We build packaging machines with many small axes, and their control cabinets and motor cables take up too much room. We want a servo motor with its drive electronics built in, which bolts to the machine and hangs on one shared cable.

1. Volume: 6,000 a year.
2. Output at the shaft: 2.2 N m lasting at standstill, 9.4 N m peak, speeds up to 5,500 rpm. Supplies: 540 to 750 V DC bus and 30 to 42 V DC for control.
3. It fits our present motor seats: flange 82 mm square, pilot 50 j6 and 2.5 mm high, four M6 screws on a 95 mm circle, tightened from behind. Shaft 14 k6 x 30 mm, with an M5 centre hole.
4. A belt pulls 490 N across the middle of the shaft end. Bearings last 20,000 hours at 3,000 rpm.
5. Room: 280 mm behind the flange face; 170 mm high from the flange's lower edge, without cable plugs; 95 mm wide in service and 125 mm while a plug is being changed.
6. Mass: 6.5 kg at most.
7. Surroundings: 40 °C, dust and water jets (IP65 with all cables plugged in). No fans.
8. The cable carries bus, control supply, earth and network from drive to drive, for fifteen drives at rated load. Its plugs fit connector inserts of 16.6 x 32 mm, pins at the inlet and sockets at the outlet. Plugs are locked and released by hand, without tools.
9. Three M12 A-coded ports for sensors and safety signals, and a two-channel safe torque off. Our axes are horizontal, so nothing has to be held without power.
10. After a power cut the drive still knows its position, over at least 3,000 turns.
11. A fitter can swap a failed drive and carry its settings over without a computer.

The designer's answer:

**Where the electronics go**

Three needs pull against each other. The belt wants a stout shaft and bearings, the torque wants copper and iron, and the inverter has to live beside both without a fan, inside 280 mm of length.

The first choice is where the electronics sit. Behind the motor they would keep the unit slim. But the motor with its encoder cover already ends 250 mm behind the flange face. The electronics housing takes about 80 x 212 x 50 mm; reshaped to an 80 mm square, it would add 130 mm. That makes 380 mm. On top of the motor, the housing ends at 252 mm and stays 80 mm wide. I put it there.

A reducer would let the motor shrink, but at 3:1 the motor would turn at 16,500 rpm. I drive the shaft directly.

**Torque from a 42 mm rotor**

The rotor is 42 mm over its band and 70 mm long. At 2.2 N m the shear in the gap is 2.2 / (2π x 0.021² x 0.07) = 11 kPa, which is modest enough for a motor without a fan. The peak asks 48 kPa.

There are eight poles and twelve slots, with a coil of 72 turns on each tooth. Tooth coils have short end turns and can be needle-wound in place. I estimate a peak flux linkage of 0.178 Wb per phase. At 1.5 A (2.12 A peak) that gives 1.5 x 4 x 0.178 x 2.12 = 2.26 N m. At 6.8 A the same sum gives 10.3 N m before saturation, against the 9.4 needed. At 5,500 rpm the winding generates √3 x 2,304 x 0.178 = 710 V peak between lines. A 540 V bus can't match that, so the last of the speed takes field weakening, at reduced torque.

This pairing of poles and slots cogs 24 times a turn, every 15 degrees. I split the rotor into three packs, each turned 5 degrees on from the last. One lamination has three keyways, and each pack takes the shaft's key in a different one, so a single die makes them all. The key is 40 mm long and adds weight on one side; two pockets milled in line with it take that weight out again. Brass rings at both ends are drilled for the final balance.

The stator is shrunk into the housing with 0.09 to 0.17 mm of interference. Aluminium outgrows steel by about 0.07 mm over this diameter at 100 °C, so 0.02 mm remains at worst. Two 4 mm pins back it up: 9.4 N m at 37.5 mm is 251 N.

**A belt on the nose**

The belt pulls 15 mm in front of the flange face. The bearings' middles lie 17.9 and 199 mm behind it, so the front one carries 490 x 214 / 181 = 579 N. A 6202, at about 7.8 kN, would last (7,800 / 579)³ million turns, or 13,600 hours at 3,000 rpm. That is too short. A 6203, at about 9.6 kN, gives 25,000 hours. Its 17 mm seat also suits the step up from the 14 mm shaft end. There the shaft bends with 32 x 490 x 32.9 / (π x 17³) = 33 MPa; doubled for the notch, 66 of the 250 or so that C45 bears in fatigue. The peak torque shears the 14 mm end with 17 MPa.

The rear bearing, a 6201, is fixed by two circlips. The shaft then grows forwards, away from the encoder, and the front bearing floats against a wave washer of 70 N.

**Heat leaves through the motor**

The inverter needs a heat sink, and the motor housing is the largest piece of metal to hand. I make it from extruded 6063, which conducts about twice as well as die-cast A380 and needs no draft along 182 mm. It has a flat raised deck, 52 mm wide. The electronics base stands on this deck on six small feet, 0.4 mm high. The feet earth the motor and squeeze a 0.5 mm silicone foil to that gap. The power module sits on a pedestal in the base. If its 10 W or so passed only through the foil under the pedestal, about 18 x 39 mm, the drop would be about 3 K at 2 W/m K.

The price is that the base gets as warm as the motor. A frame of glass-filled PBT, 1.5 mm thick, therefore parts base and lid, and the processor and network controller shed their heat through soft pads into the cooler lid.

Copper and iron give up to 75 W at the lasting torque. With the inverter, 2.4 W from the bleed resistors, and some 2.3 W/K through housing and mounting plate, the housing stands 38 K over the air and the winding perhaps 10 K more: near 90 °C. These are estimates.

**Shells, boards and leads**

At 6,000 a year, the flange, rear shield, encoder cover, base and lid are die-cast in A380 and machined where they fit, seal, pass heat or take screws. Most insulating pieces are moulded, laminations stamped, and sheets and flat gaskets die-cut. Four M4 screws, 200 mm long, draw the flange and the rear shield onto the housing with 1.8 kN each, or 205 MPa in the thread. At 78 °C the aluminium's growth makes that some 340 MPa, so they must be of class 8.8. The body's corners are cut back round the mounting screws; at the upper two the nearest metal is 5.9 mm from the screw's axis, and an M6 head needs 5.

The power board lies at the bottom, the control board 11 mm above it, and the connector board at the rear. Phase leads and encoder cable rise through one sealed oblong sleeve with a divider. A moulded guard keeps them off the rotor.

The bus loops through the inserts and the connector board at 25 A. Fifteen drives at 1.5 A take 22.5 A.

A fitter may open the lid as soon as the power is off, and the trade asks that the bus capacitor falls under 60 V within 5 s. A bleed resistance of 1.36 MΩ would take 24 s. I put six chip resistors of 39 kΩ in series on the power board: 7 µF x 234 kΩ x ln(750 / 60) = 4.1 s, for 2.4 W of heat. The capacitor has yet to be drawn, and needs room on the power board. The contacts are finger-safe, and the rating plate says to wait 5 s.

Screws would hold the plugs, but they need a tool. I use a stainless lever on each connector, pinned to a zinc frame. It swings 42 degrees and shuts 5 degrees past centre, so the squeezed gasket keeps it shut.

Encoder, power module, inserts, M12 sockets, bearings, shaft seal and O-rings are bought. Settings sit on a memory card under a cover with four screws.

**Putting it together**

The wound stator goes into the hot housing, then come sleeve, leads and guard. The rotor enters from behind with the rear shield already on it. Flange, tie screws, shaft seal and encoder follow. The base is screwed down from inside, the boards go in from above, and the lid closes over two dowels. The memory card can be reached without opening the lid.

**Against the brief**

1. 6,000 a year: the processes suit it; not costed. The stator sheet's 0.05 mm band needs a precision die, and the pilot's j6 a good lathe.
2. Torque and speed: to be tested. The lasting torque has only a few per cent to spare, and the peak under a tenth before saturation, which must be worked out; full speed relies on field weakening.
3. Motor seat: met in its nominal sizes; the pilot's j6 and the shaft's k6 are to be confirmed on the first pieces.
4. Belt and bearings: met for fatigue, 25,000 hours at 3,000 rpm against 20,000. The grease's life is to be confirmed at running heat. At a steady 5,500 rpm the fatigue life would be about 14,000 hours.
5. Room: met. 252 of 280 mm long, 150 of 170 high with levers shut, 82 of 95 wide, 110 of 125 with levers open.
6. Mass: met, 5.5 of 6.5 kg.
7. 40 °C and IP65: to be tested. With its outlet open, the last drive on a cable isn't sealed, so a closing plug must go with each cable: a cable plug's hood with a blank entry, still to be designed. The screw holes through the base's floor rely on the squeezed foil and thread lock.
8. Cable: not shown. The 22.5 of 25 A rests on an estimated 1.5 A a drive: the buyer must name the speed at rated load, and the contacts' rating be checked when hot. Control takes 4.5 of 15 A; the inserts' size is as asked. The levers need no tool, but the force on them is to be tested.
9. Ports and safe stop: the three ports are provided. The stop's two channels are planned at the third, but their circuit isn't in the model yet; it is to be drawn and tested.
10. Position: met, 4,096 turns against 3,000.
11. Swapping: to be tested. The card carries the settings, but the firmware that reads them is still to be written.

Other weak spots remain. The housing wall is 2.5 mm thick at the middle of its flat sides, and I estimate 133 MPa there at the tightest shrink fit, of the 170 at which it yields. Its uneven thickness raises this: wall and fit need a full stress calculation before release. The wave washer's force depends partly on three lengths held to ±0.1 mm, which inspection must cover.

design.py (build123d, millimetres) builds the pieces and their assembly, and ends with product, the parts list, where each made piece names the folder of its shop programs. Its other words: bodies: what moves as one, the first standing still; joins: how the copies of a body hold; joints: a tree, each at 0 in the pose drawn; holds_by: the pair that keeps a setting, or hand, or load; stops: copies that meet at the end of a range; cables: drawn only; order: each copy with the way it comes from, and how far; show: about six seconds of the product at work; stands: false if it is held, hung or bolted down; mounted: what a wall, door or bench holds; part_of: the larger machine; in_place: wound, tied or threaded where it sits; carries: the load of its use; yearly: how many are made in a year; spec: the ratings, loads, sizes and flows of such a product; drives: what moves each axis; tools: tool points with their payload; tolerances: datums, sizes and fits that matter, by piece. Part 1 of 3:

FILE: design.py
"""Motor-integrated servo drive: 82 mm flange, 2.2 N m, 5500 rpm, on a 750 V DC bus."""

import math
from functools import cache

from build123d import *


# The motor's pieces are built along z from the flange face, with y up; the electronics housing is built where it stands.

STOCK = 0.6  # left on cast faces that are machined
DRAFT, CAST_R = 1.5, 0.8
TIGHT, SHRINK = 0.07, 0.09  # the balance rings' press fit, which holds in a hot rotor; the stator's least shrink fit, which keeps 0.02 at 100 C
SPIGOT_PLAY = 0.04

FLANGE, FLANGE_T, FLANGE_R, FLANGE_BEVEL = 82, 8, 7, 0.6
AXIS_Z = FLANGE / 2
BOLT_CIRCLE, BOLT_HOLE, BOLT_SINK = 95, 6.6, 7.6
PILOT_D, PILOT_H = 50, 2.5
RECESS_D, RECESS_FLOOR = 41, 1
SEAL_D, SEAL_W, SEAL_LIP_D = 28, 7, 25
FRONT_BEARING = (17, 40, 12)  # 6203-2Z/C3, greased for life for 150 C: bore, outside, width
REAR_BEARING = (12, 32, 10)  # 6201-2Z/C3, greased alike
WAVE_SEAT, WAVE_H, WAVE_PRESS = 10, 1.9, 0.3
PRELOAD_BAND = 0.1  # plus or minus, on the lengths of shaft, housing and rear shield that set the wave washer's height
FRONT_BEARING_Y = WAVE_SEAT + WAVE_H
FRONT_HUB_R, FRONT_HUB_END = 22.6, 25

# Motor body
BODY, FLAT_HALF, RELIEF_R, BODY_EDGE_R = 80, 27, 6.6, 2.5
DECK_Z, DECK_HALF, DECK_FRONT = 85, 26, 37
HOUSING_FRONT, HOUSING_REAR = 13, 195  # the joints with the shields
SHIELD_REAR, COVER_END = 209, 250
EXTRUDED_BORE, WINDING_BORE = 64, 73.6
SPIGOT_L, RING_CORD, GROOVE_W, GROOVE_DEEP, GROOVE_LAND = 6, 1.5, 2, 1.15, 1.5
LOBE = (35, 22)  # screws stand in the body's lobes
TIE_SPOTS = [(sx * LOBE[0], sy * LOBE[1]) for sx in (-1, 1) for sy in (-1, 1)]
COVER_SPOTS = [(sx * LOBE[1], sy * LOBE[0]) for sx in (-1, 1) for sy in (-1, 1)]
TIE_L, TIE_THREAD, TIE_SHANK, TIE_SINK, TIE_SINK_D = 200, 14, 3.55, 4.2, 7.5
TIE_HEAD, TIE_KEY, TIE_SOCKET = (7, 4), 3, 2.2  # as on an ISO 4762 M4 screw
REAR_BEARING_Y, REAR_HUB_FRONT, SHIELD_WEB, SHIELD_BORE = 194, 190, 4, 27
CLIP_GROOVE_D, CLIP_GROOVE_W = 33.7, 1.3  # DIN 472 32 x 1.2
COVER_BORE, NOSE_BORE, COVER_WALL, COVER_FLANGE_T = 67, 61.6, 3.6, 4
ENCODER_D, ENCODER_FRONT, ENCODER_END, ARM_T = 37, 213, 238, 0.4
ARM_SPOTS = [(-24, 0), (24, 0)]
LEAD_HOLE, LEAD_SLOT, LEAD_R, LEAD_ANGLE = 8, 15, 25.8, 112.5  # the encoder cable passes the rear shield with its plug on
GUARD_BORE, GUARD_WALL, GUARD_FLANGE_T, GUARD_PLAY = 45.2, 1.4, 1.5, 0.8
DOWEL_D, STATOR_PIN_L, STATOR_PIN_SPOTS = 4, 8, [(0, 48), (0, 102)]  # two pins in the deck clock the stator and hold it when hot

# Tapped holes: size -> pitch, clearance hole
THREADS = {3: (0.5, 3.4), 4: (0.7, 4.5), 5: (0.8, 5.5)}
M3_DEEP, ARM_DEEP, LID_DEEP, TIE_DEEP, DECK_DEEP, EARTH_DEEP, POST_DEEP = 7.2, 8.4, 6.5, 9.3, 7.2, 6.4, 8.4  # full thread

# Stator, 12 slots
SLOTS, STATOR_D, STATOR_BORE = 12, 75, 43
SHEET_T, SHEETS, STACK_Y = 0.5, 140, 40
STACK = SHEET_T * SHEETS
STACK_END = STACK_Y + STACK
WINDING_END = STACK_END + 18
TOOTH_W, TOOTH_TIP, YOKE, SLOT_MOUTH, SLOT_R = 6.8, 22.6, 32.5, 2.4, 0.8  # the yoke begins at the slots' flat floors
PEG_D, PEG_R = 1.5, 34.3
NOTCH_W, NOTCH_R = DOWEL_D + 0.1, 35.8
LINER_T, LINER_OVER = 0.25, 3
WEDGE_T, WEDGE_WEB, NEEDLE_LANE = 0.8, 1, 1.6  # the winding needle's lane between two coils takes the wedge's web
BOBBIN_H, WIRE_D, WIRE_HOLE, PHASE_HOLE = 12, 0.45, 0.8, 1.4
COIL_ENDS = (25, 28)  # radii at which a coil's two wire ends rise
RING_D, RING_BORE, BOARD_T = 71, 45, 1.6
RING_Y = STACK_END + BOBBIN_H
PHASE_PAD_R, PHASE_PAD_ANGLES = 26.5, (45, 75, 105)
THERMISTOR_D, THERMISTOR_HOLE, THERMISTOR_R, THERMISTOR_ANGLE = 2.4, 2.5, 27.5, 15  # over its sleeve; it dips through the ring between two end turns

# Rotor, 8 poles in three skewed steps
POLES, STEPS, SKEW = 8, 3, 5
CORE_D, SEAT_D, CORE_BORE, MAGNET_T, MAGNET_ARC, BAND_T = 36, 22, 22.12, 2.7, 39, 0.3
STEP_SHEETS = (47, 46, 47)
KEY_W, KEY_L, KEY_SUNK, KEY_OUT = 6, 40, 3.5, 2.8  # DIN 6885 A 6 x 6, with its depths in shaft and hub
POISE_W, POISE_L, POISE_DEEP, POISE_SPAN = 8, 12, 5.5, 56  # a pocket at each end of the keyway balances the key
KEYWAY_ANGLES = [0, 3 * 360 / POLES - SKEW, 5 * 360 / POLES + SKEW]  # each pack of sheets takes the key in another keyway, which sets its skew
BALANCE_D, BALANCE_T, RING_LEAD = 38, 3, 0.4

# Shaft: 14 k6 x 30 with a DIN 332 centre hole M5
SHAFT_D, SHAFT_L, CENTRE_D, CENTRE_DEEP = 14, 30, 8.1, 12.5
COLLAR_D, LEAD_D, NECK_D, NECK_L, STUB_D, SHAFT_END = 25, 21.6, 17, 10, 8, 220
SHAFT_GROOVE_D, SHAFT_GROOVE_W = 11.5, 1.1  # DIN 471 12 x 1

# Electronics housing
BOX_W, BOX_FRONT, BOX_REAR, BOX_R = 80, 40, 252, 3.5
BOX_MID, BOX_L = (BOX_FRONT + BOX_REAR) / 2, BOX_REAR - BOX_FRONT
SKIRT_Z, JOINT_Z, BREAK_T = 80.5, 95, 1.5
LID_Z = JOINT_Z + BREAK_T
CHANNEL_HALF = 27.5
RIM, WALL, SPINE_WALL, FLOOR_Z, PEDESTAL_Z = 4, 3.8, 2.6, 89, 92.4
FOIL_T, FOIL_GAP, FOOT_D = 0.5, 0.4, 7  # a foot under each base screw sets the gap and earths the motor
UNDER_Z = DECK_Z + FOIL_GAP
LID_SPOTS = [(x, y) for x in (-34, 34) for y in (BOX_FRONT + 7, BOX_REAR - 7)]
BASE_SPOTS = [(x, y) for x in (-20, 20) for y in (62, 138, 189)]
FEED_Y, FEED_SPAN, FEED_DIVIDER = 175, 24, 5.2  # one slot passes both plugs: the phases' left of the divider, the encoder's right of it
FEED_D, FEED_DEEP, FEED_SINK_D, FEED_SINK = 14, 20, 21, 1.2
DOWEL_SPOTS, DOWEL_L, DOWEL_SUNK, DOWEL_PLAY, DOWEL_SINK, DOWEL_BOSS = [(-29.5, 177), (29.5, 177)], 20, 7, 0.1, 5.2, 7.6  # they locate the lid
POCKET_Z, POCKET_BACK, POCKET_IN, LID_EDGE_R = 109, 52.7, (18, 24), 1.2
CROWN = [(38, 109.8, 0.3), (53.5, 121, 2.6), (59, 123.9, 2.6), (132, 135.2, 3.6)]  # along y: height in the middle, drop to the sides
DISH_Z, DISH_HALF, DISH_END, DISH_LEAN, DISH_R = 124.2, 30.5, 123, 18, 6
STEP_Y, SEAT_Z, SEAT_END, SLOPE_END, PORT_DECK_Z = 130.5, 129, 158, 174, 114  # slope and deck
PAD_SPOTS, PAD_W, PAD_T, PAD_GAP = [(-11, 104), (14, 104)], 12, 5, 4.2  # over processor and network controller
EARTH_SPOT, LID_EARTH, LID_EARTH_Z = (-29.5, 166.5), (29.5, 166.5), 107  # the base's earth screw; the pin and socket that earth the lid

# Memory cover
HATCH_FRONT, HATCH_REAR, HATCH_W, HATCH_TOP, HATCH_DROP = 131.3, 153, 77, 135, 3.6
HATCH_MID = (HATCH_FRONT + HATCH_REAR) / 2
HATCH_SPOTS = [(-34.5, 135.5), (34.5, 135.5), (-27, 149), (27, 149)]
HATCH_SCREW_Z = 131.8
WINDOW = (38, 11)
FOAM_T, FOAM_GAP, GASKET_WEB = 3, 2, 3
LAMP_SPOTS = [(-14.5, HATCH_MID), (14.5, HATCH_MID)]
CARD_AT, CARD, CARD_SOCKET, CARD_LIFT = (0, HATCH_MID - 3), (11, 0.8, 15), (13.4, 3.6, 14), 4  # an upright microSD card

# Hybrid connectors, levers and ports
PLUG_X, PLUG_Y = 23.5, 210
INSERT_W, INSERT_L, INSERT_TOP = 16.6, 32, 133
OPENING, WINDOW_LEAD = (INSERT_W + 0.8, INSERT_L + 0.8), 0.8
INSERT_FOOT_T, INSERT_FOOT_D, INSERT_FEET = 2, 7, [(6, -22.5), (6, 22), (-11.8, 0)]  # of the right insert; the left one is its mirror image
GASKET_T, GASKET_GAP, GASKET_HUG = 1.5, 1.2, 0.15  # it seals on the deck and round the insert
PLUG_GASKET_T = 2  # the latched plug squeezes it by a third
FRAME_W, FRAME_L, FRAME_H, FRAME_FOOT, LEDGE_H, COLLAR_H, COLLAR_T = 25.6, 52.6, 7.5, 3.5, 6, 11.5, 1
FRAME_SPOTS = [(x, y) for x in (-5, 5) for y in (-23.4, 23.4)]  # a driver passes the open lever's rollers
PIVOT_Z, PIVOT_D, PIVOT_PLAY, PIVOT_L, PIVOT_TIP, SPRING_GAP = 118.5, 3, 0.2, 8, 2.3, 0.7  # a spring washer lies under each pin's head
LEVER_T, LEVER_BEND_R, LEVER_PLAY = 2, 2, 0.3
LEVER_SWING, LEVER_OVER = 37, 5  # from open to centre, and on past centre to shut
LEVER_SHUT = LEVER_SWING + LEVER_OVER
LEVER_REACH, LEVER_BACK, LEVER_BOSS, HOOK_R = 18, 17, 4, 4.5
JOGGLE, JOGGLE_AT, JOGGLE_ANGLE = 1.2, 4.6, 20
TOE, HEEL = (10, 6), (8.2, 12.7)  # the lever's stops on the deck, from the pivot
TAB_W, TAB_TOP, TAB_R, TAB_ROOT_R, BRIDGE_LOW = 18, 30, 4, 1.5, 7
ROLLER_D, ROLLER_L, RIVET_HOLE = 5, 3, 3.1
PORT_SPOTS = [(0, 186 + 19 * k) for k in range(3)]  # M12 x 1, A-coded
SPINE_HALF, SPINE_Z, PORT_TOP, SHELL_AF, CAP_AF, CAP_H = 8.3, 119, 128, 14, 13, 8
EARTH_POST, EARTH_POST_Z = (0, 245), 129

# Boards
BOARD_HALF, BOARD_R, BOARD_Z, SPACER_H = 33.5, 2, 97, 11
POWER_SPAN, CONTROL_SPAN, LINK_SPAN = (56, 160), (83, 160), (181, 235.7)
TONGUE_HALF, NOSE_Y, TAIL_Y = 24.7, 46.5, 245.7  # power and connector board reach on between the lid screws
CONTROL_Z = BOARD_Z + BOARD_T + SPACER_H
SPACER_SPOTS = [(x, y) for x in (-29.5, 29.5) for y in (87, 155.5)]
LINK_SPOTS = [(side * (PLUG_X + x), PLUG_Y + y) for side in (1, -1) for x, y in INSERT_FEET]
EARTH_PAD, BUS_PADS = (-5.5, 214.5), [(14, 241.5), (21, 241.5)]
RIBBON_X = -14
MODULE_AT, MODULE, MODULE_SCREW_PITCH, MODULE_ROW = (10, 108), (22.7, 36, 3.1), 31.8, 13.5
MODULE_SPOTS = [(MODULE_AT[0], MODULE_AT[1] + s * MODULE_SCREW_PITCH / 2) for s in (-1, 1)]
GATE_PINS = [(-MODULE_ROW, y) for y in (18.2, 16.4, 12.4, 10.6, 6.6, 4.8, *(0.6 - 1.8 * k for k in range(11)))]
POWER_PINS = [(MODULE_ROW, 4.8 * (k - 3)) for k in range(7)]
SOCKET_PITCH, PHASE_SOCKET_AT, BUS_SOCKET_AT = 7.62, (-3.5, 150), (17.5, 150)
SENSOR_PINS = [(-SOCKET_PITCH / 2, 6), (SOCKET_PITCH / 2, 6)]  # the winding thermistor's, in the phase socket
HEADER_AT, HEADER_PINS = (-29.5, 117), [(2.54 * (c - 0.5), 2.54 * (r - 4.5)) for r in range(10) for c in range(2)]
ENCODER_SOCKET_AT = (10, 156)
CHIPS = [(14, 1.6), (9, 0.9)]  # processor and network controller: side, height
BLEED_SPOTS, BLEED_CHIP = [(x, y) for x in (12, 21) for y in (132, 137, 142)], (6.3, 3.2, 0.6)  # in series across the bus capacitor
PAD_LEVELS = [CONTROL_Z + BOARD_T + height + PAD_GAP for _, height in CHIPS]
INSERT_POWER_PINS = [(-3.8, 11.5), (3.8, 11.5), (0, 0.5), (-4, -4.6), (4, -4.6)]  # of the right insert: bus +, bus -, earth, 42 V, 0 V
INSERT_SIGNAL_PINS = [(x, y) for y in (-13, -10) for x in (-3, 0, 3)]  # two Ethernet pairs, two status lines
PORT_CIRCLE, PORT_ANGLES = 5, (135, 45, -45, -135)  # IEC 61076-2-101, A-coded socket: contacts 1 to 4 run clockwise from the keyway

UP = (Align.CENTER, Align.CENTER, Align.MIN)
DOWN = (Align.CENTER, Align.CENTER, Align.MAX)
CUT = Mode.SUBTRACT


def tan(degrees):
    return math.tan(math.radians(degrees))


def polar(radius, degrees):
    return radius * math.cos(math.radians(degrees)), radius * math.sin(math.radians(degrees))


def turn(point, degrees):
    """The point (x, y) or (x, y, radius), turned about the origin."""
    c, s = polar(1, degrees)
    return (point[0] * c - point[1] * s, point[0] * s + point[1] * c, *point[2:])


def shifted(points, at):
    return [(x + at[0], y + at[1]) for x, y in points]


def mirrored(points, side):
    return [(side * x, y) for x, y in points]


def at_level(spots, z):
    return [(x, y, z) for x, y in spots]


def corner_arcs(points):
    """For each corner (x, y) or (x, y, radius) of a closed outline: where its arc starts, its middle and its end."""
    arcs = []
    for before, point, after in zip([points[-1], *points], points, [*points[1:], points[0]]):
        at, radius = Vector(point[:2]), point[2] if len(point) > 2 else 0
        if not radius:
            arcs.append((at, at, at))
            continue
        back, on = (Vector(before[:2]) - at).normalized(), (Vector(after[:2]) - at).normalized()
        half = math.radians(back.get_angle(on)) / 2
        reach = radius / math.tan(half)
        arcs.append((at + back * reach, at + (back + on).normalized() * (radius / math.sin(half) - radius), at + on * reach))
    return arcs


def profile(points, plane=Plane.XY):
    """A closed sketch through corners (x, y) or (x, y, radius)."""
    arcs = corner_arcs(points)
    edges = []
    for (start, middle, end), (onward, _, _) in zip(arcs, [*arcs[1:], arcs[0]]):
        if start != end:
            edges.append(Edge.make_three_point_arc(start, middle, end))
        if end != onward:
            edges.append(Edge.make_line(end, onward))
    with BuildSketch(plane) as sketch:
        add(Face(Wire(edges)))
    return sketch.sketch


def level(z):
    return Plane.XY.offset(z)


def rectangle(width, length, radius, at=(0, 0)):
    """The corners of a rounded rectangle."""
    return [(at[0] + sx * width / 2, at[1] + sy * length / 2, radius) for sx, sy in ((1, -1), (1, 1), (-1, 1), (-1, -1))]


def grown(points, by):
    """An anticlockwise outline, moved outward."""
    corners = []
    for before, point, after in zip([points[-1], *points], points, [*points[1:], points[0]]):
        a, b = (Vector(point[:2]) - Vector(before[:2])).normalized(), (Vector(after[:2]) - Vector(point[:2])).normalized()
        out = Vector((a + b).Y, -(a + b).X) * (by / (1 + a.dot(b)))
        radius = point[2] if len(point) > 2 else 0
        corners.append((point[0] + out.X, point[1] + out.Y, radius and max(radius + by * math.copysign(1, a.cross(b).Z), 0.2)))
    return corners


def drafted(points, start, end, draft):
    """A prism from one level to another, which narrows by the draft on its way (or widens, if that is negative)."""
    with BuildPart() as prism:
        loft([profile(points, level(start)), profile(grown(points, -abs(end - start) * tan(draft)), level(end))], ruled=True)
    return prism.part


def section(points):
    """A sketch through (radius, z) corners, to be revolved about z."""
    return profile(points, Plane.XZ)


def pad(width, length, radius, at):
    """A rounded rectangle about the point (x, y, z)."""
    return profile(rectangle(width, length, radius, at), level(at[2]))


def oblong(span, width, z, at=(0, 0)):
    """A slot's outline along x, `span` between its centres."""
    with BuildSketch(level(z)) as sketch:
        with Locations(at):
            SlotCenterToCenter(span, width)
    return sketch.sketch


def strip(line, thickness, radius):
    """The corners of a bent sheet's section, from its middle line and inner bend radius."""
    ways = [(Vector(b) - Vector(a)).normalized() for a, b in zip(line, line[1:])]
    sides = []
    for side in (1, -1):
        corners = []
        for point, a, b in zip(line, [ways[0], *ways], [*ways, ways[-1]]):
            out = Vector(-(a + b).Y, (a + b).X) * (side * thickness / 2 / (1 + a.dot(b)))
            bend = a.cross(b).Z * side
            corners.append((point[0] + out.X, point[1] + out.Y, 0 if abs(bend) < 1e-9 else radius + thickness * (bend < 0)))
        sides.append(corners)
    return sides[0] + sides[1][::-1]


def drill_depth(size, deep):
    """A blind thread's tap hole runs two pitches past it."""
    return deep + 2 * THREADS[size][0] + 0.2


def tapped(size, deep):
    """A blind tapped hole that goes down from z = 0."""
    core, end = (size - THREADS[size][0]) / 2, drill_depth(size, deep)
    with BuildPart() as hole:
        revolve(section([(0, 0), (size / 2, 0), (size / 2, -deep), (core, -deep), (core, -end), (0, -end - core * tan(31))]), Axis.Z)
    return hole.part


def drilled(diameter, deep):
    """A blind hole that goes down from z = 0 and ends in the drill's point."""
    with BuildPart() as hole:
        revolve(section([(0, 0), (diameter / 2, 0), (diameter / 2, -deep), (0, -deep - diameter / 2 * tan(31))]), Axis.Z)
    return hole.part


def boss(diameter, height, draft=2):
    """A drafted boss that stands on z = 0, with the given diameter at its top."""
    with BuildPart() as post:
        Cone(diameter / 2 + height * tan(draft), diameter / 2, height, align=UP)
    return post.part


def sector_pocket(start, end, inner, outer, ribs, mouth, floor):
    """A cast pocket between two radial ribs, of which `ribs` gives half the widths."""
    (near_a, far_a), (near_b, far_b) = [[turn((math.sqrt(r**2 - half**2), side * half, 2), a) for r in (inner + 1.4, outer)] for a, half, side in zip((start, end), ribs, (1, -1))]
    middle = math.degrees(math.atan2(far_a[1] + far_b[1], far_a[0] + far_b[0]))
    crown = (*polar(outer + 0.0017 * math.dist(far_a[:2], far_b[:2]) ** 2, middle), outer - 5)
    with BuildPart() as pocket:
        add(drafted([near_a, far_a, crown, far_b, near_b], mouth, floor, 3.2 if abs(mouth - floor) < 12 else 2.6))
        fillet(pocket.edges().filter_by(lambda e: abs(e.center().Z - floor) < 1e-6), 1)
    return pocket.part


def ring_groove(diameter, start):
    """Corners of an O-ring groove in a spigot."""
    r = diameter / 2
    return [(r, start), (r - GROOVE_DEEP, start), (r - GROOVE_DEEP, start + GROOVE_W), (r, start + GROOVE_W)]


def body_corners(grow=0.0):
    half, flat = BODY / 2 + grow, FLAT_HALF + grow
    quarter = [(half, flat, BODY_EDGE_R + grow), (flat, flat, RELIEF_R - grow), (flat, half, BODY_EDGE_R + grow)]
    return [turn(p, 90 * k) for k in range(4) for p in quarter]


# ---------------------------------------------------------------- motor housing and shields

SPIGOT_D = STATOR_D - SPIGOT_PLAY
COVER_SPIGOT_D = COVER_BORE - SPIGOT_PLAY
BOLT_SPOTS = [polar(BOLT_CIRCLE / 2, 45 + 90 * k) for k in range(4)]
FRONT_SPIGOT_END = HOUSING_FRONT + SPIGOT_L
REAR_SPIGOT_END = HOUSING_REAR - SPIGOT_L
COVER_SPIGOT_END = SHIELD_REAR + SPIGOT_L
HOUSING_REGISTER, COVER_REGISTER = REAR_SPIGOT_END - GUARD_FLANGE_T - 0.2, COVER_SPIGOT_END + 0.5
LEAD_PLACE = Pos(*polar(LEAD_R, LEAD_ANGLE)) * Rot(0, 0, LEAD_ANGLE - 90)


@cache
def front_flange_casting():
    rear, tip, front = HOUSING_FRONT + STOCK, FRONT_SPIGOT_END + STOCK, -PILOT_H - STOCK
    seat, seal, lip = FRONT_BEARING[1] / 2 - 0.3, SEAL_D / 2 - 0.3, SEAL_LIP_D / 2 - 0.3
    with BuildPart() as casting:
        add(drafted(rectangle(FLANGE, FLANGE, FLANGE_R), -STOCK, FLANGE_T, DRAFT))
        add(drafted(body_corners(0.2), FLANGE_T, rear, 2.1))
        revolve(section([(0, front), (PILOT_D / 2 + 0.4, front), (PILOT_D / 2 + 0.7, -STOCK), (0, -STOCK)]), Axis.Z)
        revolve(section([(0, rear), (SPIGOT_D / 2 + 0.65, rear), (SPIGOT_D / 2 + 0.4, tip), (0, tip)]), Axis.Z)
        # bearing hub, seal bore and pilot recess
        Cylinder(FRONT_HUB_R + 2, FRONT_HUB_END, align=UP)
        revolve(section([(0, FRONT_HUB_END + 2), (35.3, FRONT_HUB_END + 2), (35.3, tip), (35.2, tip - 1.6, CAST_R), (FRONT_HUB_R + 0.25, tip - 1.6, CAST_R), (FRONT_HUB_R, FRONT_HUB_END, 1), (seat, FRONT_HUB_END),
                         (seat - 0.55, WAVE_SEAT + 0.5, 0.8), (lip, WAVE_SEAT + 0.5), (lip - 0.25, RECESS_FLOOR + SEAL_W - 0.3),
                         (seal - 0.45, RECESS_FLOOR + SEAL_W - 0.3, 0.8), (seal, RECESS_FLOOR - STOCK), (RECESS_D / 2 - 0.7, RECESS_FLOOR - STOCK, 0.8),
                         (RECESS_D / 2 - 0.35, front), (0, front)]), Axis.Z, mode=CUT)
        with PolarLocations(0, 8):  # ribs are left between hub and wall
            add(sector_pocket(0, 45, FRONT_HUB_R + 0.5, 35.2, (0.9, 0.9), tip, 3.2), mode=CUT)
        with Locations(*at_level([polar(17.3, 22.5 * k) for k in range(16)], 4)):  # the hub is cored out round the seal
            Cone(1.25, 1.7, WAVE_SEAT - 2.4, align=UP, mode=CUT)
        with Locations(*at_level(BOLT_SPOTS, -STOCK)):
            Cone(2.6, 3.1, FLANGE_T + STOCK, align=UP, mode=CUT)
        with Locations(*at_level(TIE_SPOTS, rear)):  # cored leads of the tie screws' holes
            Cone(1.1, 1.5, 7, align=DOWN, mode=CUT)
        with Locations(*at_level(COVER_SPOTS, rear)):  # the other lobes are cored out
            Cone(1.9, 2.5, rear - 3, align=DOWN, mode=CUT)
        with Locations(*at_level([turn((37.2, side * 15.2), 90 * k) for k in range(4) for side in (-1, 1)], rear)):
            Cone(1.15, 1.65, rear - 4.5, align=DOWN, mode=CUT)
    return casting.part


def make_front_flange():
    pilot, seat, seal, lip, spigot = PILOT_D / 2, FRONT_BEARING[1] / 2, SEAL_D / 2, SEAL_LIP_D / 2, SPIGOT_D / 2
    with BuildPart() as flange:
        add(front_flange_casting())
        revolve(section([(0, -5), (60, -5), (60, 0), (pilot, 0), (pilot, 0.5 - PILOT_H), (pilot - 0.5, -PILOT_H), (RECESS_D / 2, -PILOT_H),
                         (RECESS_D / 2, RECESS_FLOOR, 0.5), (seal + 0.3, RECESS_FLOOR), (seal, RECESS_FLOOR + 0.8), (seal, RECESS_FLOOR + SEAL_W + 0.3),
                         (lip, RECESS_FLOOR + SEAL_W + 0.3), (lip, WAVE_SEAT), (seat, WAVE_SEAT), (seat, FRONT_HUB_END - 0.6), (seat + 0.6, FRONT_HUB_END),
                         (0, FRONT_HUB_END)]), Axis.Z, mode=CUT)
        revolve(section([(60, HOUSING_FRONT), (spigot, HOUSING_FRONT), *ring_groove(SPIGOT_D, HOUSING_FRONT + GROOVE_LAND), (spigot, FRONT_SPIGOT_END - 0.6),
                         (spigot - 0.6, FRONT_SPIGOT_END), (30, FRONT_SPIGOT_END), (30, FRONT_SPIGOT_END + 2), (60, FRONT_SPIGOT_END + 2)]), Axis.Z, mode=CUT)
        chamfer(flange.faces().filter_by(lambda f: abs(f.center().Z) < 1e-6).sort_by(SortBy.AREA)[-1].outer_wire().edges(), FLANGE_BEVEL)
        with Locations(*BOLT_SPOTS):
            Cylinder(BOLT_HOLE / 2, FLANGE_T, align=UP, mode=CUT)
            Cone(BOLT_SINK / 2, 0, BOLT_SINK / 2, align=UP, mode=CUT)
        with Locations(*at_level(TIE_SPOTS, HOUSING_FRONT)):
            add(tapped(4, TIE_DEEP), mode=CUT)
    return flange.part


def housing_corners(deck):
    """The extrusion's outline: the body's, with the raised deck on top."""
    corners = body_corners()
    top = BODY / 2
    return [*corners[:2], (FLAT_HALF, top, 0.5), (DECK_HALF, top, 0.4), (DECK_HALF, deck, 0.5), (-DECK_HALF, deck, 0.5), (-DECK_HALF, top, 0.4), (-FLAT_HALF, top, 0.5), *corners[4:]]


def make_motor_housing():
    bore, deck = STATOR_D / 2, DECK_Z - AXIS_Z
    with BuildPart() as housing:
        extrude(profile(housing_corners(deck + STOCK), level(HOUSING_FRONT)), HOUSING_REAR - HOUSING_FRONT)
        with Locations(*TIE_SPOTS):
            Cylinder(THREADS[4][1] / 2, HOUSING_REAR, align=UP, mode=CUT)
        # stator seat with its shoulder, room for the end turns, the extrusion's own bore under the inverter, and the rear register
        revolve(section([(0, HOUSING_FRONT), (bore + 0.4, HOUSING_FRONT), (bore, HOUSING_FRONT + 1), (bore, STACK_END), (WINDING_BORE / 2, STACK_END), (WINDING_BORE / 2, WINDING_END),
                         (EXTRUDED_BORE / 2, WINDING_END), (EXTRUDED_BORE / 2, HOUSING_REGISTER), (bore, HOUSING_REGISTER), (bore, HOUSING_REAR - 1), (bore + 0.4, HOUSING_REAR), (0, HOUSING_REAR)]), Axis.Z, mode=CUT)
        top = Plane((0, deck, 0), x_dir=(-1, 0, 0), z_dir=(0, 1, 0))  # its x and y are the product's
        with Locations(top):
            Box(BODY, 2 * HOUSING_REAR, 2, align=UP, mode=CUT)
            Box(BODY, 2 * DECK_FRONT, deck - BODY / 2, align=DOWN, mode=CUT)
            with Locations(*BASE_SPOTS):
                add(tapped(4, DECK_DEEP), mode=CUT)
            with Locations(*STATOR_PIN_SPOTS):
                Cylinder(DOWEL_D / 2, STATOR_PIN_L, align=DOWN, mode=CUT)
        for width, deep in ((FEED_D, FEED_DEEP), (FEED_SINK_D, FEED_SINK)):
            extrude(top * oblong(FEED_SPAN, width, 0, (0, FEED_Y)), -deep, mode=CUT)
    return housing.part


@cache
def rear_shield_casting():
    front, rear = HOUSING_REAR - STOCK, SHIELD_REAR + STOCK
    tip, end, web, ribs = REAR_SPIGOT_END - STOCK, COVER_SPIGOT_END + STOCK, SHIELD_REAR - SHIELD_WEB, HOUSING_REAR + 1
    seat, shoulder = REAR_BEARING[1] / 2 - 0.3, REAR_BEARING_Y + REAR_BEARING[2] - 0.5
    with BuildPart() as casting:
        add(drafted(body_corners(), front, rear, 1.3))
        revolve(section([(0, tip), (SPIGOT_D / 2 + 0.4, tip), (SPIGOT_D / 2 + 0.65, front), (0, front)]), Axis.Z)
        revolve(section([(0, rear), (COVER_SPIGOT_D / 2 + 0.65, rear), (COVER_SPIGOT_D / 2 + 0.4, end), (0, end)]), Axis.Z)
        revolve(section([(0, tip), (35.3, tip), (35, ribs, CAST_R), (19.8, ribs, CAST_R), (19.5, REAR_HUB_FRONT, 1), (seat, REAR_HUB_FRONT), (seat - 0.6, shoulder, 0.8),
                         (SHIELD_BORE / 2 - 0.3, shoulder), (SHIELD_BORE / 2 - 0.7, rear), (30, rear, 0.8), (30.5, end), (0, end)]), Axis.Z, mode=CUT)
        for start in range(0, 360, 45):  # ribs are left between the pockets; two are wide, for the screws of the torque arm
            add(sector_pocket(start, start + 45, 20.3, 34.8, [1.3 if a % 180 else 3 for a in (start, start + 45)], ribs - 1, web), mode=CUT)
        with Locations(*at_level(TIE_SPOTS, front)):
            Cone(1.5, 2.1, rear - front, align=UP, mode=CUT)
        with Locations(*at_level(COVER_SPOTS, front)):
            Cone(1, 1.6, rear - front, align=UP, mode=CUT)
        add(LEAD_PLACE * drafted(rectangle(LEAD_SLOT - 0.6, LEAD_HOLE - 0.6, 3.6), web - 1, rear, 5), mode=CUT)
    return casting.part


def make_rear_shield():
    spigot, nose, seat = SPIGOT_D / 2, COVER_SPIGOT_D / 2, REAR_BEARING[1] / 2
    shoulder, groove = REAR_BEARING_Y + REAR_BEARING[2], REAR_BEARING_Y - CLIP_GROOVE_W
    with BuildPart() as shield:
        add(rear_shield_casting())
        revolve(section([(60, REAR_SPIGOT_END - 2), (30, REAR_SPIGOT_END - 2), (30, REAR_SPIGOT_END), (spigot - 0.6, REAR_SPIGOT_END), (spigot, REAR_SPIGOT_END + 0.6),
                         *ring_groove(SPIGOT_D, HOUSING_REAR - GROOVE_LAND - GROOVE_W), (spigot, HOUSING_REAR), (60, HOUSING_REAR)]), Axis.Z, mode=CUT)
        revolve(section([(0, REAR_HUB_FRONT), (seat + 0.6, REAR_HUB_FRONT), (seat, REAR_HUB_FRONT + 0.6), (seat, groove), (CLIP_GROOVE_D / 2, groove),
                         (CLIP_GROOVE_D / 2, REAR_BEARING_Y), (seat, REAR_BEARING_Y), (seat, shoulder), (SHIELD_BORE / 2, shoulder), (SHIELD_BORE / 2, SHIELD_REAR),
                         (NOSE_BORE / 2, SHIELD_REAR, 0.5), (NOSE_BORE / 2, COVER_SPIGOT_END), (nose - 0.6, COVER_SPIGOT_END), (nose, COVER_SPIGOT_END - 0.6),
                         *ring_groove(COVER_SPIGOT_D, SHIELD_REAR + GROOVE_LAND)[::-1], (nose, SHIELD_REAR), (60, SHIELD_REAR), (60, COVER_SPIGOT_END + 2),
                         (0, COVER_SPIGOT_END + 2)]), Axis.Z, mode=CUT)
        with Locations(*at_level(TIE_SPOTS, SHIELD_REAR)):
            Cylinder(THREADS[4][1] / 2, SHIELD_REAR - HOUSING_REAR, align=DOWN, mode=CUT)
            Cylinder(TIE_SINK_D / 2, TIE_SINK, align=DOWN, mode=CUT)
        with Locations(*at_level(COVER_SPOTS, SHIELD_REAR)):
            Cylinder(2, SHIELD_REAR - HOUSING_REAR, align=DOWN, mode=CUT)
        with Locations(*at_level(ARM_SPOTS, SHIELD_REAR)):
            add(tapped(3, ARM_DEEP), mode=CUT)
        extrude(LEAD_PLACE * oblong(LEAD_SLOT - LEAD_HOLE, LEAD_HOLE, SHIELD_REAR), -SHIELD_WEB - 1, mode=CUT)
    return shield.part


@cache
def encoder_cover_casting():
    front, inner = SHIELD_REAR - STOCK, COVER_BORE / 2 - 0.35
    lean = (COVER_END - front) * tan(DRAFT)
    with BuildPart() as casting:
        add(drafted(body_corners(-0.3), front, SHIELD_REAR + COVER_FLANGE_T, 2.5))
        revolve(section([(0, SHIELD_REAR), (38, SHIELD_REAR), (38, SHIELD_REAR + COVER_FLANGE_T), (inner + COVER_WALL + 0.3, SHIELD_REAR + COVER_FLANGE_T, 1),
                         (inner + COVER_WALL - lean, COVER_END, 6), (0, COVER_END)]), Axis.Z)
        revolve(section([(0, front), (inner, front), (inner - lean, COVER_END - COVER_WALL, 6 - COVER_WALL), (0, COVER_END - COVER_WALL)]), Axis.Z, mode=CUT)
        with Locations(*at_level(COVER_SPOTS, front)):
            Cone(THREADS[4][1] / 2, THREADS[4][1] / 2 + 0.35, COVER_FLANGE_T + STOCK, align=UP, mode=CUT)
    return casting.part


def make_encoder_cover():
    bore = COVER_BORE / 2
    with BuildPart() as cover:
        add(encoder_cover_casting())
        revolve(section([(0, SHIELD_REAR - 2), (60, SHIELD_REAR - 2), (60, SHIELD_REAR), (bore + 0.4, SHIELD_REAR), (bore, SHIELD_REAR + 1),
                         (bore, COVER_REGISTER), (0, COVER_REGISTER)]), Axis.Z, mode=CUT)
    return cover.part


GUARD_FRONT, GUARD_WINDOW = RING_Y + BOARD_T + 1.5, (18, 8)


def make_lead_guard():
    """Keeps all leads from the rotor."""
    inner, outer, rear = GUARD_BORE / 2, (STATOR_D - GUARD_PLAY) / 2, HOUSING_REGISTER + GUARD_FLANGE_T
    lean = (rear - GUARD_FRONT) * tan(0.55)
    with BuildPart() as guard:
        revolve(section([(inner, GUARD_FRONT), (inner + GUARD_WALL, GUARD_FRONT), (inner + GUARD_WALL + lean, HOUSING_REGISTER, 0.5), (outer - 0.4, HOUSING_REGISTER), (outer, HOUSING_REGISTER + 0.4),
                         (outer, rear), (inner + lean, rear, 1)]), Axis.Z)
        window = rectangle(*GUARD_WINDOW, 3, (0, inner + GUARD_WALL + lean + 0.6 + GUARD_WINDOW[1] / 2))  # passes the encoder's plug
        extrude(profile([turn(p, LEAD_ANGLE - 90) for p in window], level(HOUSING_REGISTER)), GUARD_FLANGE_T, mode=CUT)
    return guard.part


def tie_head_corners():
    radius, height = TIE_HEAD[0] / 2, TIE_HEAD[1]
    return [(TIE_SHANK / 2, 0, 0.25), (radius, 0, 0.3), (radius, height, 0.4), (0, height)]


def make_tie_screw():
    """Draws the shields onto the housing."""
    with BuildPart() as tie:
        revolve(section([(0, -TIE_L), (1.5, -TIE_L), (2, 0.5 - TIE_L), (2, TIE_THREAD - TIE_L), (TIE_SHANK / 2, TIE_THREAD - TIE_L), *tie_head_corners()]), Axis.Z)
        with BuildSketch(level(TIE_HEAD[1])):
            RegularPolygon(TIE_KEY / 2, 6, major_radius=False)
        extrude(amount=-TIE_SOCKET, mode=CUT)
    return tie.part


# ---------------------------------------------------------------- stator

HALF_SLOT = 180 / SLOTS


def tip_width(gap):
    """Half the width of a tooth's tip, where it stands `gap` from the slot's middle."""
    return TOOTH_TIP * tan(HALF_SLOT) - gap / polar(1, HALF_SLOT)[0]


def tooth_root(gap):
    """The corner of a tooth's flank and the slot's floor, `gap` clear of both; the tooth points along x."""
    flank = TOOTH_W / 2 + gap
    return (YOKE - gap) / polar(1, HALF_SLOT)[0] - flank * tan(HALF_SLOT), flank


def slot_corners():
    """A slot about the x axis; its mouth runs into the bore."""
    side = [turn(p, -HALF_SLOT) for p in ((TOOTH_TIP, tip_width(SLOT_MOUTH / 2), 0.3), (TOOTH_TIP, TOOTH_W / 2, SLOT_R), (*tooth_root(0), SLOT_R))]
    side.insert(0, (STATOR_BORE / 2 - 2, -SLOT_MOUTH / 2, 0.3))
    return [*side, *[(x, -y, r) for x, y, r in side[::-1]]]


NOTCH_CORNERS = rectangle(NOTCH_W, 4, 0.3, (0, NOTCH_R + 2))


def make_stator_lamination():
    """The strip bears a bonding varnish: the sheets are stacked on a mandrel and baked into one pack."""
    with BuildPart() as sheet:
        with BuildSketch():
            Circle((STATOR_D + SHRINK) / 2)
            Circle(STATOR_BORE / 2, mode=CUT)
            with PolarLocations(0, SLOTS, start_angle=HALF_SLOT):
                add(profile(slot_corners()), mode=CUT)
            with PolarLocations(PEG_R, SLOTS):
                Circle(PEG_D / 2, mode=CUT)
            add(profile(NOTCH_CORNERS), mode=CUT)
        extrude(amount=SHEET_T)
    return sheet.part


def liner_line():
    """The slot liner's middle line."""
    off = LINER_T / 2 + 0.01
    side = [turn(p, -HALF_SLOT) for p in ((TOOTH_TIP + off, tip_width(SLOT_MOUTH / 2 - 0.1)), (TOOTH_TIP + off, TOOTH_W / 2 + off), tooth_root(off))]
    return [*side, *[(x, -y) for x, y in side[::-1]]]


LINER_CORNERS = strip(liner_line(), LINER_T, SLOT_R - LINER_T)


def make_slot_liner():
    with BuildPart() as liner:
        extrude(profile(LINER_CORNERS), STACK + 2 * LINER_OVER)
    return liner.part


WEDGE_SEAT = TOOTH_TIP + LINER_T + 0.04


def wedge_corners():
    """A wedge about the x axis: its head lies on the liner's lips, and its web stands between the two coils."""
    cos, edge, back = polar(1, HALF_SLOT)[0], TOOTH_W / 2 + LINER_T + 0.08, WEDGE_SEAT + WEDGE_T
    side = [turn(p, -HALF_SLOT) for p in ((WEDGE_SEAT, edge + 0.45), (back - 0.15, edge), (back, edge + 0.15), (back, back * tan(HALF_SLOT) - WEDGE_WEB / 2 / cos, 0.3))]
    side.append((YOKE - LINER_T - 0.25, -WEDGE_WEB / 2, 0.3))
    return [(WEDGE_SEAT / cos, 0), *side, *[(x, -y, *r) for x, y, *r in side[::-1]]]


def make_slot_wedge():
    """Shuts the slot and parts its two phases."""
    with BuildPart() as wedge:
        extrude(profile(wedge_corners()), STACK + 2 * LINER_OVER)
    return wedge.part


def make_tooth_insulator():
    """Sits on the end of a tooth that points along x."""
    saddle, crown = TOOTH_W / 2, LINER_OVER + LINER_T + 0.08  # the end turns bear on its crown
    with BuildPart() as bobbin:
        with BuildSketch(Plane.YZ.offset(TOOTH_TIP - 0.4)):
            with BuildLine():
                Polyline((saddle - 0.03, crown), (saddle, 0), (-saddle, 0), (0.03 - saddle, crown))
                ThreePointArc((0.03 - saddle, crown), (0, crown + saddle - 0.06), (saddle - 0.03, crown))
            make_face()
        extrude(amount=YOKE - TOOTH_TIP + 0.8)
        add(drafted(rectangle(1.1, 9.4, 0.35, (TOOTH_TIP - 0.56, 0)), 0, BOBBIN_H - 2.5, 0.6))
        add(drafted(rectangle(1.5, 15.5, 0.5, (YOKE + 0.76, 0)), 0, BOBBIN_H, 0.6))
        add(drafted(rectangle(2.2, 5, 0.8, (PEG_R + 0.1, 0)), 0, 1.4, 2))
        add(drafted(rectangle(7.5, TOOTH_W - 2.8, 1, ((TOOTH_TIP + YOKE) / 2, 0)), 0, LINER_OVER + 1.6, 3), mode=CUT)
        with Locations((PEG_R, 0, 0)):
            Cone(PEG_D / 2 - 0.1, PEG_D / 2 - 0.04, 2, align=DOWN)
    return bobbin.part


def make_coil():
    """72 turns of 0.45 enamelled wire, needle-wound in layers round a tooth that points along x, with its two ends."""
    inner, near, far = TOOTH_W / 2 + LINER_T + 0.04, WEDGE_SEAT + WEDGE_T + 0.03, YOKE - LINER_T - 0.04
    rise, lane = LINER_OVER + 0.02, NEEDLE_LANE / 2 / polar(1, HALF_SLOT)[0]
    bundle = [(*p, 0.6) for p in ((near, inner), tooth_root(LINER_T + 0.04), turn((far, -NEEDLE_LANE / 2), HALF_SLOT), (near, near * tan(HALF_SLOT) - lane))]
    with BuildPart() as coil:
        extrude(profile(bundle, level(-rise)), STACK + 2 * rise)
        mirror(about=Plane.XZ)
        for z, way in ((STACK + rise, 1), (-rise, -1)):
            revolve(profile(bundle, level(z)), Axis((0, 0, z), (way, 0, 0)), 180)
        with Locations(*[(r, 0, STACK + 7) for r in COIL_ENDS]):
            Cylinder(WIRE_D / 2, BOBBIN_H + BOARD_T - 6, align=UP)
    return coil.part


def make_phase_ring():
    with BuildPart() as ring:
        with BuildSketch():
            Circle(RING_D / 2)
            Circle(RING_BORE / 2, mode=CUT)
            for radius in COIL_ENDS:
                with PolarLocations(radius, SLOTS):
                    Circle(WIRE_HOLE / 2, mode=CUT)
            with Locations(*[polar(PHASE_PAD_R, a) for a in PHASE_PAD_ANGLES]):
                Circle(PHASE_HOLE / 2, mode=CUT)
            with Locations(polar(THERMISTOR_R, THERMISTOR_ANGLE)):
                Circle(THERMISTOR_HOLE / 2, mode=CUT)
        extrude(amount=BOARD_T)
    return ring.part


def make_thermistor():
    with BuildPart() as bead:
        Cylinder(THERMISTOR_D / 2, BOARD_T + 6, align=DOWN)
        fillet(bead.edges().sort_by(Axis.Z)[0], 1)
    return bead.part


# ---------------------------------------------------------------- rotor

CORE_FRONT, CORE_REAR = STACK_Y - BALANCE_T, STACK_END + BALANCE_T
FRONT_SHOULDER = FRONT_BEARING_Y + FRONT_BEARING[2]
SHAFT_GROOVE_Y = REAR_BEARING_Y + REAR_BEARING[2]
STUB_Y = SHAFT_GROOVE_Y + 3.5

# diameter and where it ends, from the drive end
SHAFT_STEPS = [(SHAFT_D, 0), (FRONT_BEARING[0], FRONT_SHOULDER), (LEAD_D, CORE_FRONT - 2), (SEAT_D + TIGHT, CORE_REAR), (COLLAR_D, REAR_BEARING_Y - NECK_L),
               (NECK_D, REAR_BEARING_Y), (REAR_BEARING[0], STUB_Y), (STUB_D, SHAFT_END)]
ROOT_R = {0: 0.6, FRONT_SHOULDER: 0.5, CORE_REAR: 0.4, REAR_BEARING_Y - NECK_L: 2, REAR_BEARING_Y: 0.6, STUB_Y: 0.8}  # at the shoulders
STUB_DEEP, STUB_CENTRE_D = 8, 5
KEY_FLOOR, KEY_Y = (SEAT_D + TIGHT) / 2 - KEY_SUNK, STACK_Y + STACK / 2
POISE_FLOOR, POISE_YS = (SEAT_D + TIGHT) / 2 - POISE_DEEP, [KEY_Y + side * POISE_SPAN / 2 for side in (-1, 1)]


def shaft_corners():
    """(radius, z) along the shaft, with a lead-in and a root radius at each step."""
    corners, start = [], -SHAFT_L
    sizes = [0, *[d for d, _ in SHAFT_STEPS], 0]
    for k, (d, end) in enumerate(SHAFT_STEPS):
        lead = [min(0.8 if k == 0 else 0.5, (d - other) / 2) for other in (sizes[k], sizes[k + 2])]
        root = [ROOT_R.get(z, 0) for z in (start, end)]
        corners += [(d / 2 - lead[0], start), (d / 2, start + lead[0])] if lead[0] > 0 else [(d / 2, start, root[0])]
        corners += [(d / 2, end - lead[1]), (d / 2 - lead[1], end)] if lead[1] > 0 else [(d / 2, end, root[1])]
        start = end
    return [p for p, q in zip(corners, [None, *corners]) if q is None or math.dist(p[:2], q[:2]) > 1e-6]


def make_shaft():
    with BuildPart() as shaft:
        revolve(section([(0, -SHAFT_L), *shaft_corners(), (0, SHAFT_END)]), Axis.Z)
        revolve(section([(SHAFT_GROOVE_D / 2, SHAFT_GROOVE_Y), (7, SHAFT_GROOVE_Y), (7, SHAFT_GROOVE_Y + SHAFT_GROOVE_W), (SHAFT_GROOVE_D / 2, SHAFT_GROOVE_Y + SHAFT_GROOVE_W)]), Axis.Z, mode=CUT)
        with Locations(Location((0, 0, -SHAFT_L), (180, 0, 0))):
            add(tapped(5, CENTRE_DEEP), mode=CUT)
            Cone(0, CENTRE_D / 2, CENTRE_D / 2 / tan(30), align=DOWN, mode=CUT)
        with Locations((0, 0, SHAFT_END)):
            add(tapped(4, STUB_DEEP), mode=CUT)
            Cone(0, STUB_CENTRE_D / 2, STUB_CENTRE_D / 2 / tan(30), align=DOWN, mode=CUT)
        with BuildSketch(Plane.YZ.offset(KEY_FLOOR)):
            with Locations((0, KEY_Y)):
                SlotOverall(KEY_L, KEY_W, rotation=90)
        extrude(amount=KEY_W, mode=CUT)
        with BuildSketch(Plane.YZ.offset(POISE_FLOOR)):
            with Locations(*[(0, y) for y in POISE_YS]):
                SlotOverall(POISE_L, POISE_W, rotation=90)
        extrude(amount=POISE_W, mode=CUT)
    return shaft.part


RIB_W, RIB_H = 1.6, 1.2  # ribs between the magnets, which have 0.3 of play between two
KEYWAY_CORNERS = rectangle(2 * KEY_OUT, KEY_W + 0.05, 0.25, (SEAT_D / 2, 0))


def rotor_corners():
    """The core's outline: for each pole a magnet's round seat and a rib."""
    r, half = CORE_D / 2, RIB_W / 2
    root = math.sqrt(r**2 - half**2)
    seat = 180 / POLES - math.degrees(math.asin(half / r))
    rib = [turn(p, 180 / POLES) for p in ((root, -half), (r + RIB_H, -half, 0.3), (r + RIB_H, half, 0.3), (root, half))]
    return [turn(p, 360 / POLES * k) for k in range(POLES) for p in ((r / polar(1, seat)[0], 0, r), *rib)]


def make_rotor_lamination():
    """The strip bears a bonding varnish: the sheets are baked into three packs, which are keyed and bonded to the shaft."""
    with BuildPart() as sheet:
        with BuildSketch():
            add(profile(rotor_corners()))
            Circle(CORE_BORE / 2, mode=CUT)
            for angle in KEYWAY_ANGLES:
                add(profile([turn(p, angle) for p in KEYWAY_CORNERS]), mode=CUT)
        extrude(amount=SHEET_T)
    return sheet.part


MAGNET_L = min(STEP_SHEETS) * SHEET_T - 0.1


def make_magnet():
    with BuildPart() as magnet:
        inner, outer = CORE_D / 2 + 0.03, CORE_D / 2 + MAGNET_T
        revolve(profile([(inner, 0), (outer, 0), (outer, MAGNET_L), (inner, MAGNET_L)], Plane.XZ.rotated((0, 0, -MAGNET_ARC / 2))), Axis.Z, MAGNET_ARC)
    return magnet.part


def tube(outside, inside, length, lead=0.0):
    with BuildPart() as part:
        Cylinder(outside / 2, length, align=UP)
        Cylinder(inside / 2, length, align=UP, mode=CUT)
        if lead:
            chamfer(part.edges().filter_by(GeomType.CIRCLE), lead)
    return part.part


def make_rotor_band():
    return tube(CORE_D + 2 * (MAGNET_T + BAND_T), CORE_D + 2 * MAGNET_T + 0.01, STACK)


def make_balance_ring():
    return tube(BALANCE_D, SEAT_D, BALANCE_T, RING_LEAD)


# ---------------------------------------------------------------- electronics housing


def room_corners(inset):
    """The sealed room's outline, `inset` from the outside of the rim; it passes inside the four lid screws."""
    out, half, length = RIM - inset, BOX_W / 2 - inset, BOX_L / 2 - inset
    x, y = LID_SPOTS[-1][0] - 7 + out, LID_SPOTS[-1][1] - BOX_MID - 7 + out
    quarter = [(half, y, 2 + out), (x, y, max(5.5 - out, 0)), (x, length, 2 + out)]
    right = [(a, -b, r) for a, b, r in quarter[::-1]] + quarter
    return [(a, b + BOX_MID, r) for a, b, r in right + [(-a, b, r) for a, b, r in right[::-1]]]


def room(inset, z):
    return profile(room_corners(inset), level(z))


def seal_groove(z, way):
    with BuildPart() as groove:
        extrude(room((RIM - GROOVE_W) / 2, z), GROOVE_DEEP, dir=(0, 0, way))
        extrude(room((RIM + GROOVE_W) / 2, z), GROOVE_DEEP, dir=(0, 0, way), mode=CUT)
    return groove.part


BOX_CORNERS = rectangle(BOX_W, BOX_L, BOX_R, (0, BOX_MID))
BOARD_SPOTS = SPACER_SPOTS + LINK_SPOTS
EARTH_SPOTS, EARTH_BOSS = [EARTH_SPOT, LID_EARTH], 8.2
PEDESTAL, SPOT_FACE, CONTACT_HALF = (MODULE[0] - 5, MODULE[1] + 3), 9, DECK_HALF + 0.4  # the module's live pins stand 3 from its pedestal


@cache
def base_casting():
    top, under = JOINT_Z + STOCK, UNDER_Z + 0.5
    with BuildPart() as casting:
        add(drafted(BOX_CORNERS, top, SKIRT_Z, DRAFT))
        add(drafted(room_corners(RIM), top, FLOOR_Z, 4), mode=CUT)
        # the skirts straddle the motor's deck
        add(drafted(room_corners(RIM - 0.6), SKIRT_Z, under, 4.5), mode=CUT)
        extrude(profile([(-CHANNEL_HALF - 0.5, SKIRT_Z - 1), (CHANNEL_HALF + 0.5, SKIRT_Z - 1), (CHANNEL_HALF, under, 1), (-CHANNEL_HALF, under, 1)], Plane.XZ), BOX_REAR + 1, dir=(0, 1, 0), mode=CUT)
        # inside and underside
        add(drafted(rectangle(2 * DECK_HALF + 0.6, HOUSING_REAR - BOX_FRONT, 2, (0, (HOUSING_REAR + BOX_FRONT) / 2 + 0.6)), under, UNDER_Z - STOCK, 5))
        add(drafted(rectangle(PEDESTAL[0] + 0.8, PEDESTAL[1] + 0.8, 2.5, MODULE_AT), FLOOR_Z, PEDESTAL_Z + STOCK, 5))
        with Locations(*at_level(BOARD_SPOTS, FLOOR_Z)):
            add(boss(6.6, BOARD_Z + STOCK - FLOOR_Z, 3.5))
        with Locations(*at_level(EARTH_SPOTS, FLOOR_Z)):
            add(boss(EARTH_BOSS, PEDESTAL_Z + STOCK - FLOOR_Z, 5))
        with Locations(*at_level(DOWEL_SPOTS, FLOOR_Z)):
            add(boss(DOWEL_BOSS - 0.6, JOINT_Z - FLOOR_Z, 3.5))
        fillet(casting.faces().filter_by(Plane.XY).filter_by(lambda f: abs(f.center().Z - FLOOR_Z) < 1e-6).edges(), CAST_R)
        with Locations(*[Location((*at, under), (180, 0, 0)) for at in EARTH_SPOTS + DOWEL_SPOTS]):
            add(boss(5.6, under - SKIRT_Z - 1.2, 5))
        with Locations(*at_level(LID_SPOTS, SKIRT_Z)):
            Cone(1.3, 1.9, top - SKIRT_Z, align=UP, mode=CUT)
    return casting.part


def make_electronics_base():
    with BuildPart() as base:
        add(base_casting())
        with BuildSketch(level(JOINT_Z)):
            with Locations((0, BOX_MID)):
                Rectangle(BOX_W + 2, BOX_L + 2)
            add(room(RIM + 1, 0), mode=CUT)
        extrude(amount=1, mode=CUT)
        add(seal_groove(JOINT_Z, -1), mode=CUT)
        with Locations((0, BOX_MID, UNDER_Z)):
            Box(2 * CONTACT_HALF, BOX_L, 2, align=DOWN, mode=CUT)
        with Locations(*at_level(BASE_SPOTS, DECK_Z)):
            Cylinder(FOOT_D / 2, FOIL_GAP, align=UP)
        with Locations((*MODULE_AT, PEDESTAL_Z)):
            Box(PEDESTAL[0] + 2, PEDESTAL[1] + 2, 1, align=UP, mode=CUT)
        with Locations(*at_level(BOARD_SPOTS, BOARD_Z), *at_level(EARTH_SPOTS, PEDESTAL_Z)):
            Cylinder(SPOT_FACE / 2, 1, align=UP, mode=CUT)
        with Locations(*at_level(BOARD_SPOTS, BOARD_Z)):
            add(tapped(3, M3_DEEP), mode=CUT)
        with Locations(*at_level(EARTH_SPOTS, PEDESTAL_Z)):
            add(tapped(4, EARTH_DEEP), mode=CUT)
        with Locations(*at_level(DOWEL_SPOTS, JOINT_Z)):
            Cylinder(DOWEL_D / 2, DOWEL_SUNK, align=DOWN, mode=CUT)
            add(drilled(DOWEL_D - 0.2, DOWEL_SUNK + 0.6), mode=CUT)
        extrude(oblong(FEED_SPAN, FEED_D, FLOOR_Z, (0, FEED_Y)), UNDER_Z - FLOOR_Z, mode=CUT)
        for spots, diameter in ((LID_SPOTS, 5), (MODULE_SPOTS, 3), (BASE_SPOTS, THREADS[4][1])):
            with Locations(*at_level(spots, JOINT_Z)):
                Cylinder(diameter / 2, JOINT_Z - SKIRT_Z, align=DOWN, mode=CUT)
    return base.part


def crowned(y, top, drop, bottom=90):
    """A section across the lid at y, with an arched top."""
    half = BOX_W / 2 + 1
    with BuildSketch(Plane.XZ.offset(-y)) as sketch:
        with BuildLine():
            ThreePointArc((-half, top - drop), (0, top), (half, top - drop))
            Polyline((half, top - drop), (half, bottom), (-half, bottom), (-half, top - drop))
        make_face()
    return sketch.sketch


def lid_roof(sink):
    """All that lies under the lid's top, lowered by `sink`: facet, rising crown, the memory cover's seat, and the deck."""
    lean = (SEAT_Z - PORT_DECK_Z) / (SLOPE_END - SEAT_END)
    back = sink * (math.hypot(1, lean) - 1) / lean
    with BuildPart() as roof:
        loft([crowned(y, top - sink * (1.25 if k < 2 else 1), drop) for k, (y, top, drop) in enumerate(CROWN)], ruled=True)
        extrude(profile([(STEP_Y - sink - 1.2, 141), (STEP_Y - sink + 4.6, 80), (140, 80), (140, 141)], Plane.YZ), BOX_W, both=True, mode=CUT)
        extrude(profile([(120, 90), (120, SEAT_Z - sink), (SEAT_END - back, SEAT_Z - sink, 4), (SLOPE_END - back, PORT_DECK_Z - sink, 4), (BOX_REAR + 2, PORT_DECK_Z - sink), (BOX_REAR + 2, 90)], Plane.YZ), BOX_W / 2 + 0.5, both=True)
    return roof.part


def dish(grow):
    """The level scoop between the lid's raised edges."""
    low = DISH_Z - 3 - grow
    with BuildPart() as scoop:
        add(drafted(rectangle(2 * (DISH_HALF + grow) - 1, 100, DISH_R + grow, (0, DISH_END + grow - 50.5)), low, low + 20, -DISH_LEAN))
        extrude(crowned(10, DISH_Z - grow, CROWN[2][2]), 140, dir=(0, 1, 0), mode=CUT)
        fillet(scoop.faces().sort_by(Axis.Z)[0].edges(), 2.5 + grow)
    return scoop.part


def screw_pockets(grow):
    """Open corners for the four lid screws."""
    inner, back = [x - grow for x in POCKET_IN], POCKET_BACK + grow
    rear_x, rear_y = LID_SPOTS[-1][0] - 5.8 - grow, LID_SPOTS[-1][1] - 5.8 - grow
    with BuildPart() as pockets:
        for corners in ([(inner[0] - 1, BOX_FRONT - 3, 2), (50, BOX_FRONT - 3, 2), (50, back, 2), (inner[1], back, 3 + grow)],
                        [(rear_x, rear_y, 5 + grow), (50, rear_y, 2), (50, 260, 2), (rear_x, 260, 2)]):
            add(drafted(corners, POCKET_Z - grow, POCKET_Z + 22, -3.5))
        fillet(pockets.edges().group_by(Axis.Z)[0], 0.8)
        mirror(about=Plane.YZ)
    return pockets.part


FRAME_AT = [(PLUG_X, PLUG_Y), (-PLUG_X, PLUG_Y)]
FRAME_SCREWS = [p for at in FRAME_AT for p in shifted(FRAME_SPOTS, at)]
PORT_THREAD, PORT_WALL, PORT_FACE = 12, 5, 20
LIP_UP, LIP_DOWN = 2.5, 2  # of the thermal break
DOWEL_FACE = LID_Z + LIP_UP + 1
DOWEL_GRIP = JOINT_Z - DOWEL_SUNK + DOWEL_L + 1 - DOWEL_FACE  # the depth of the lid's holes
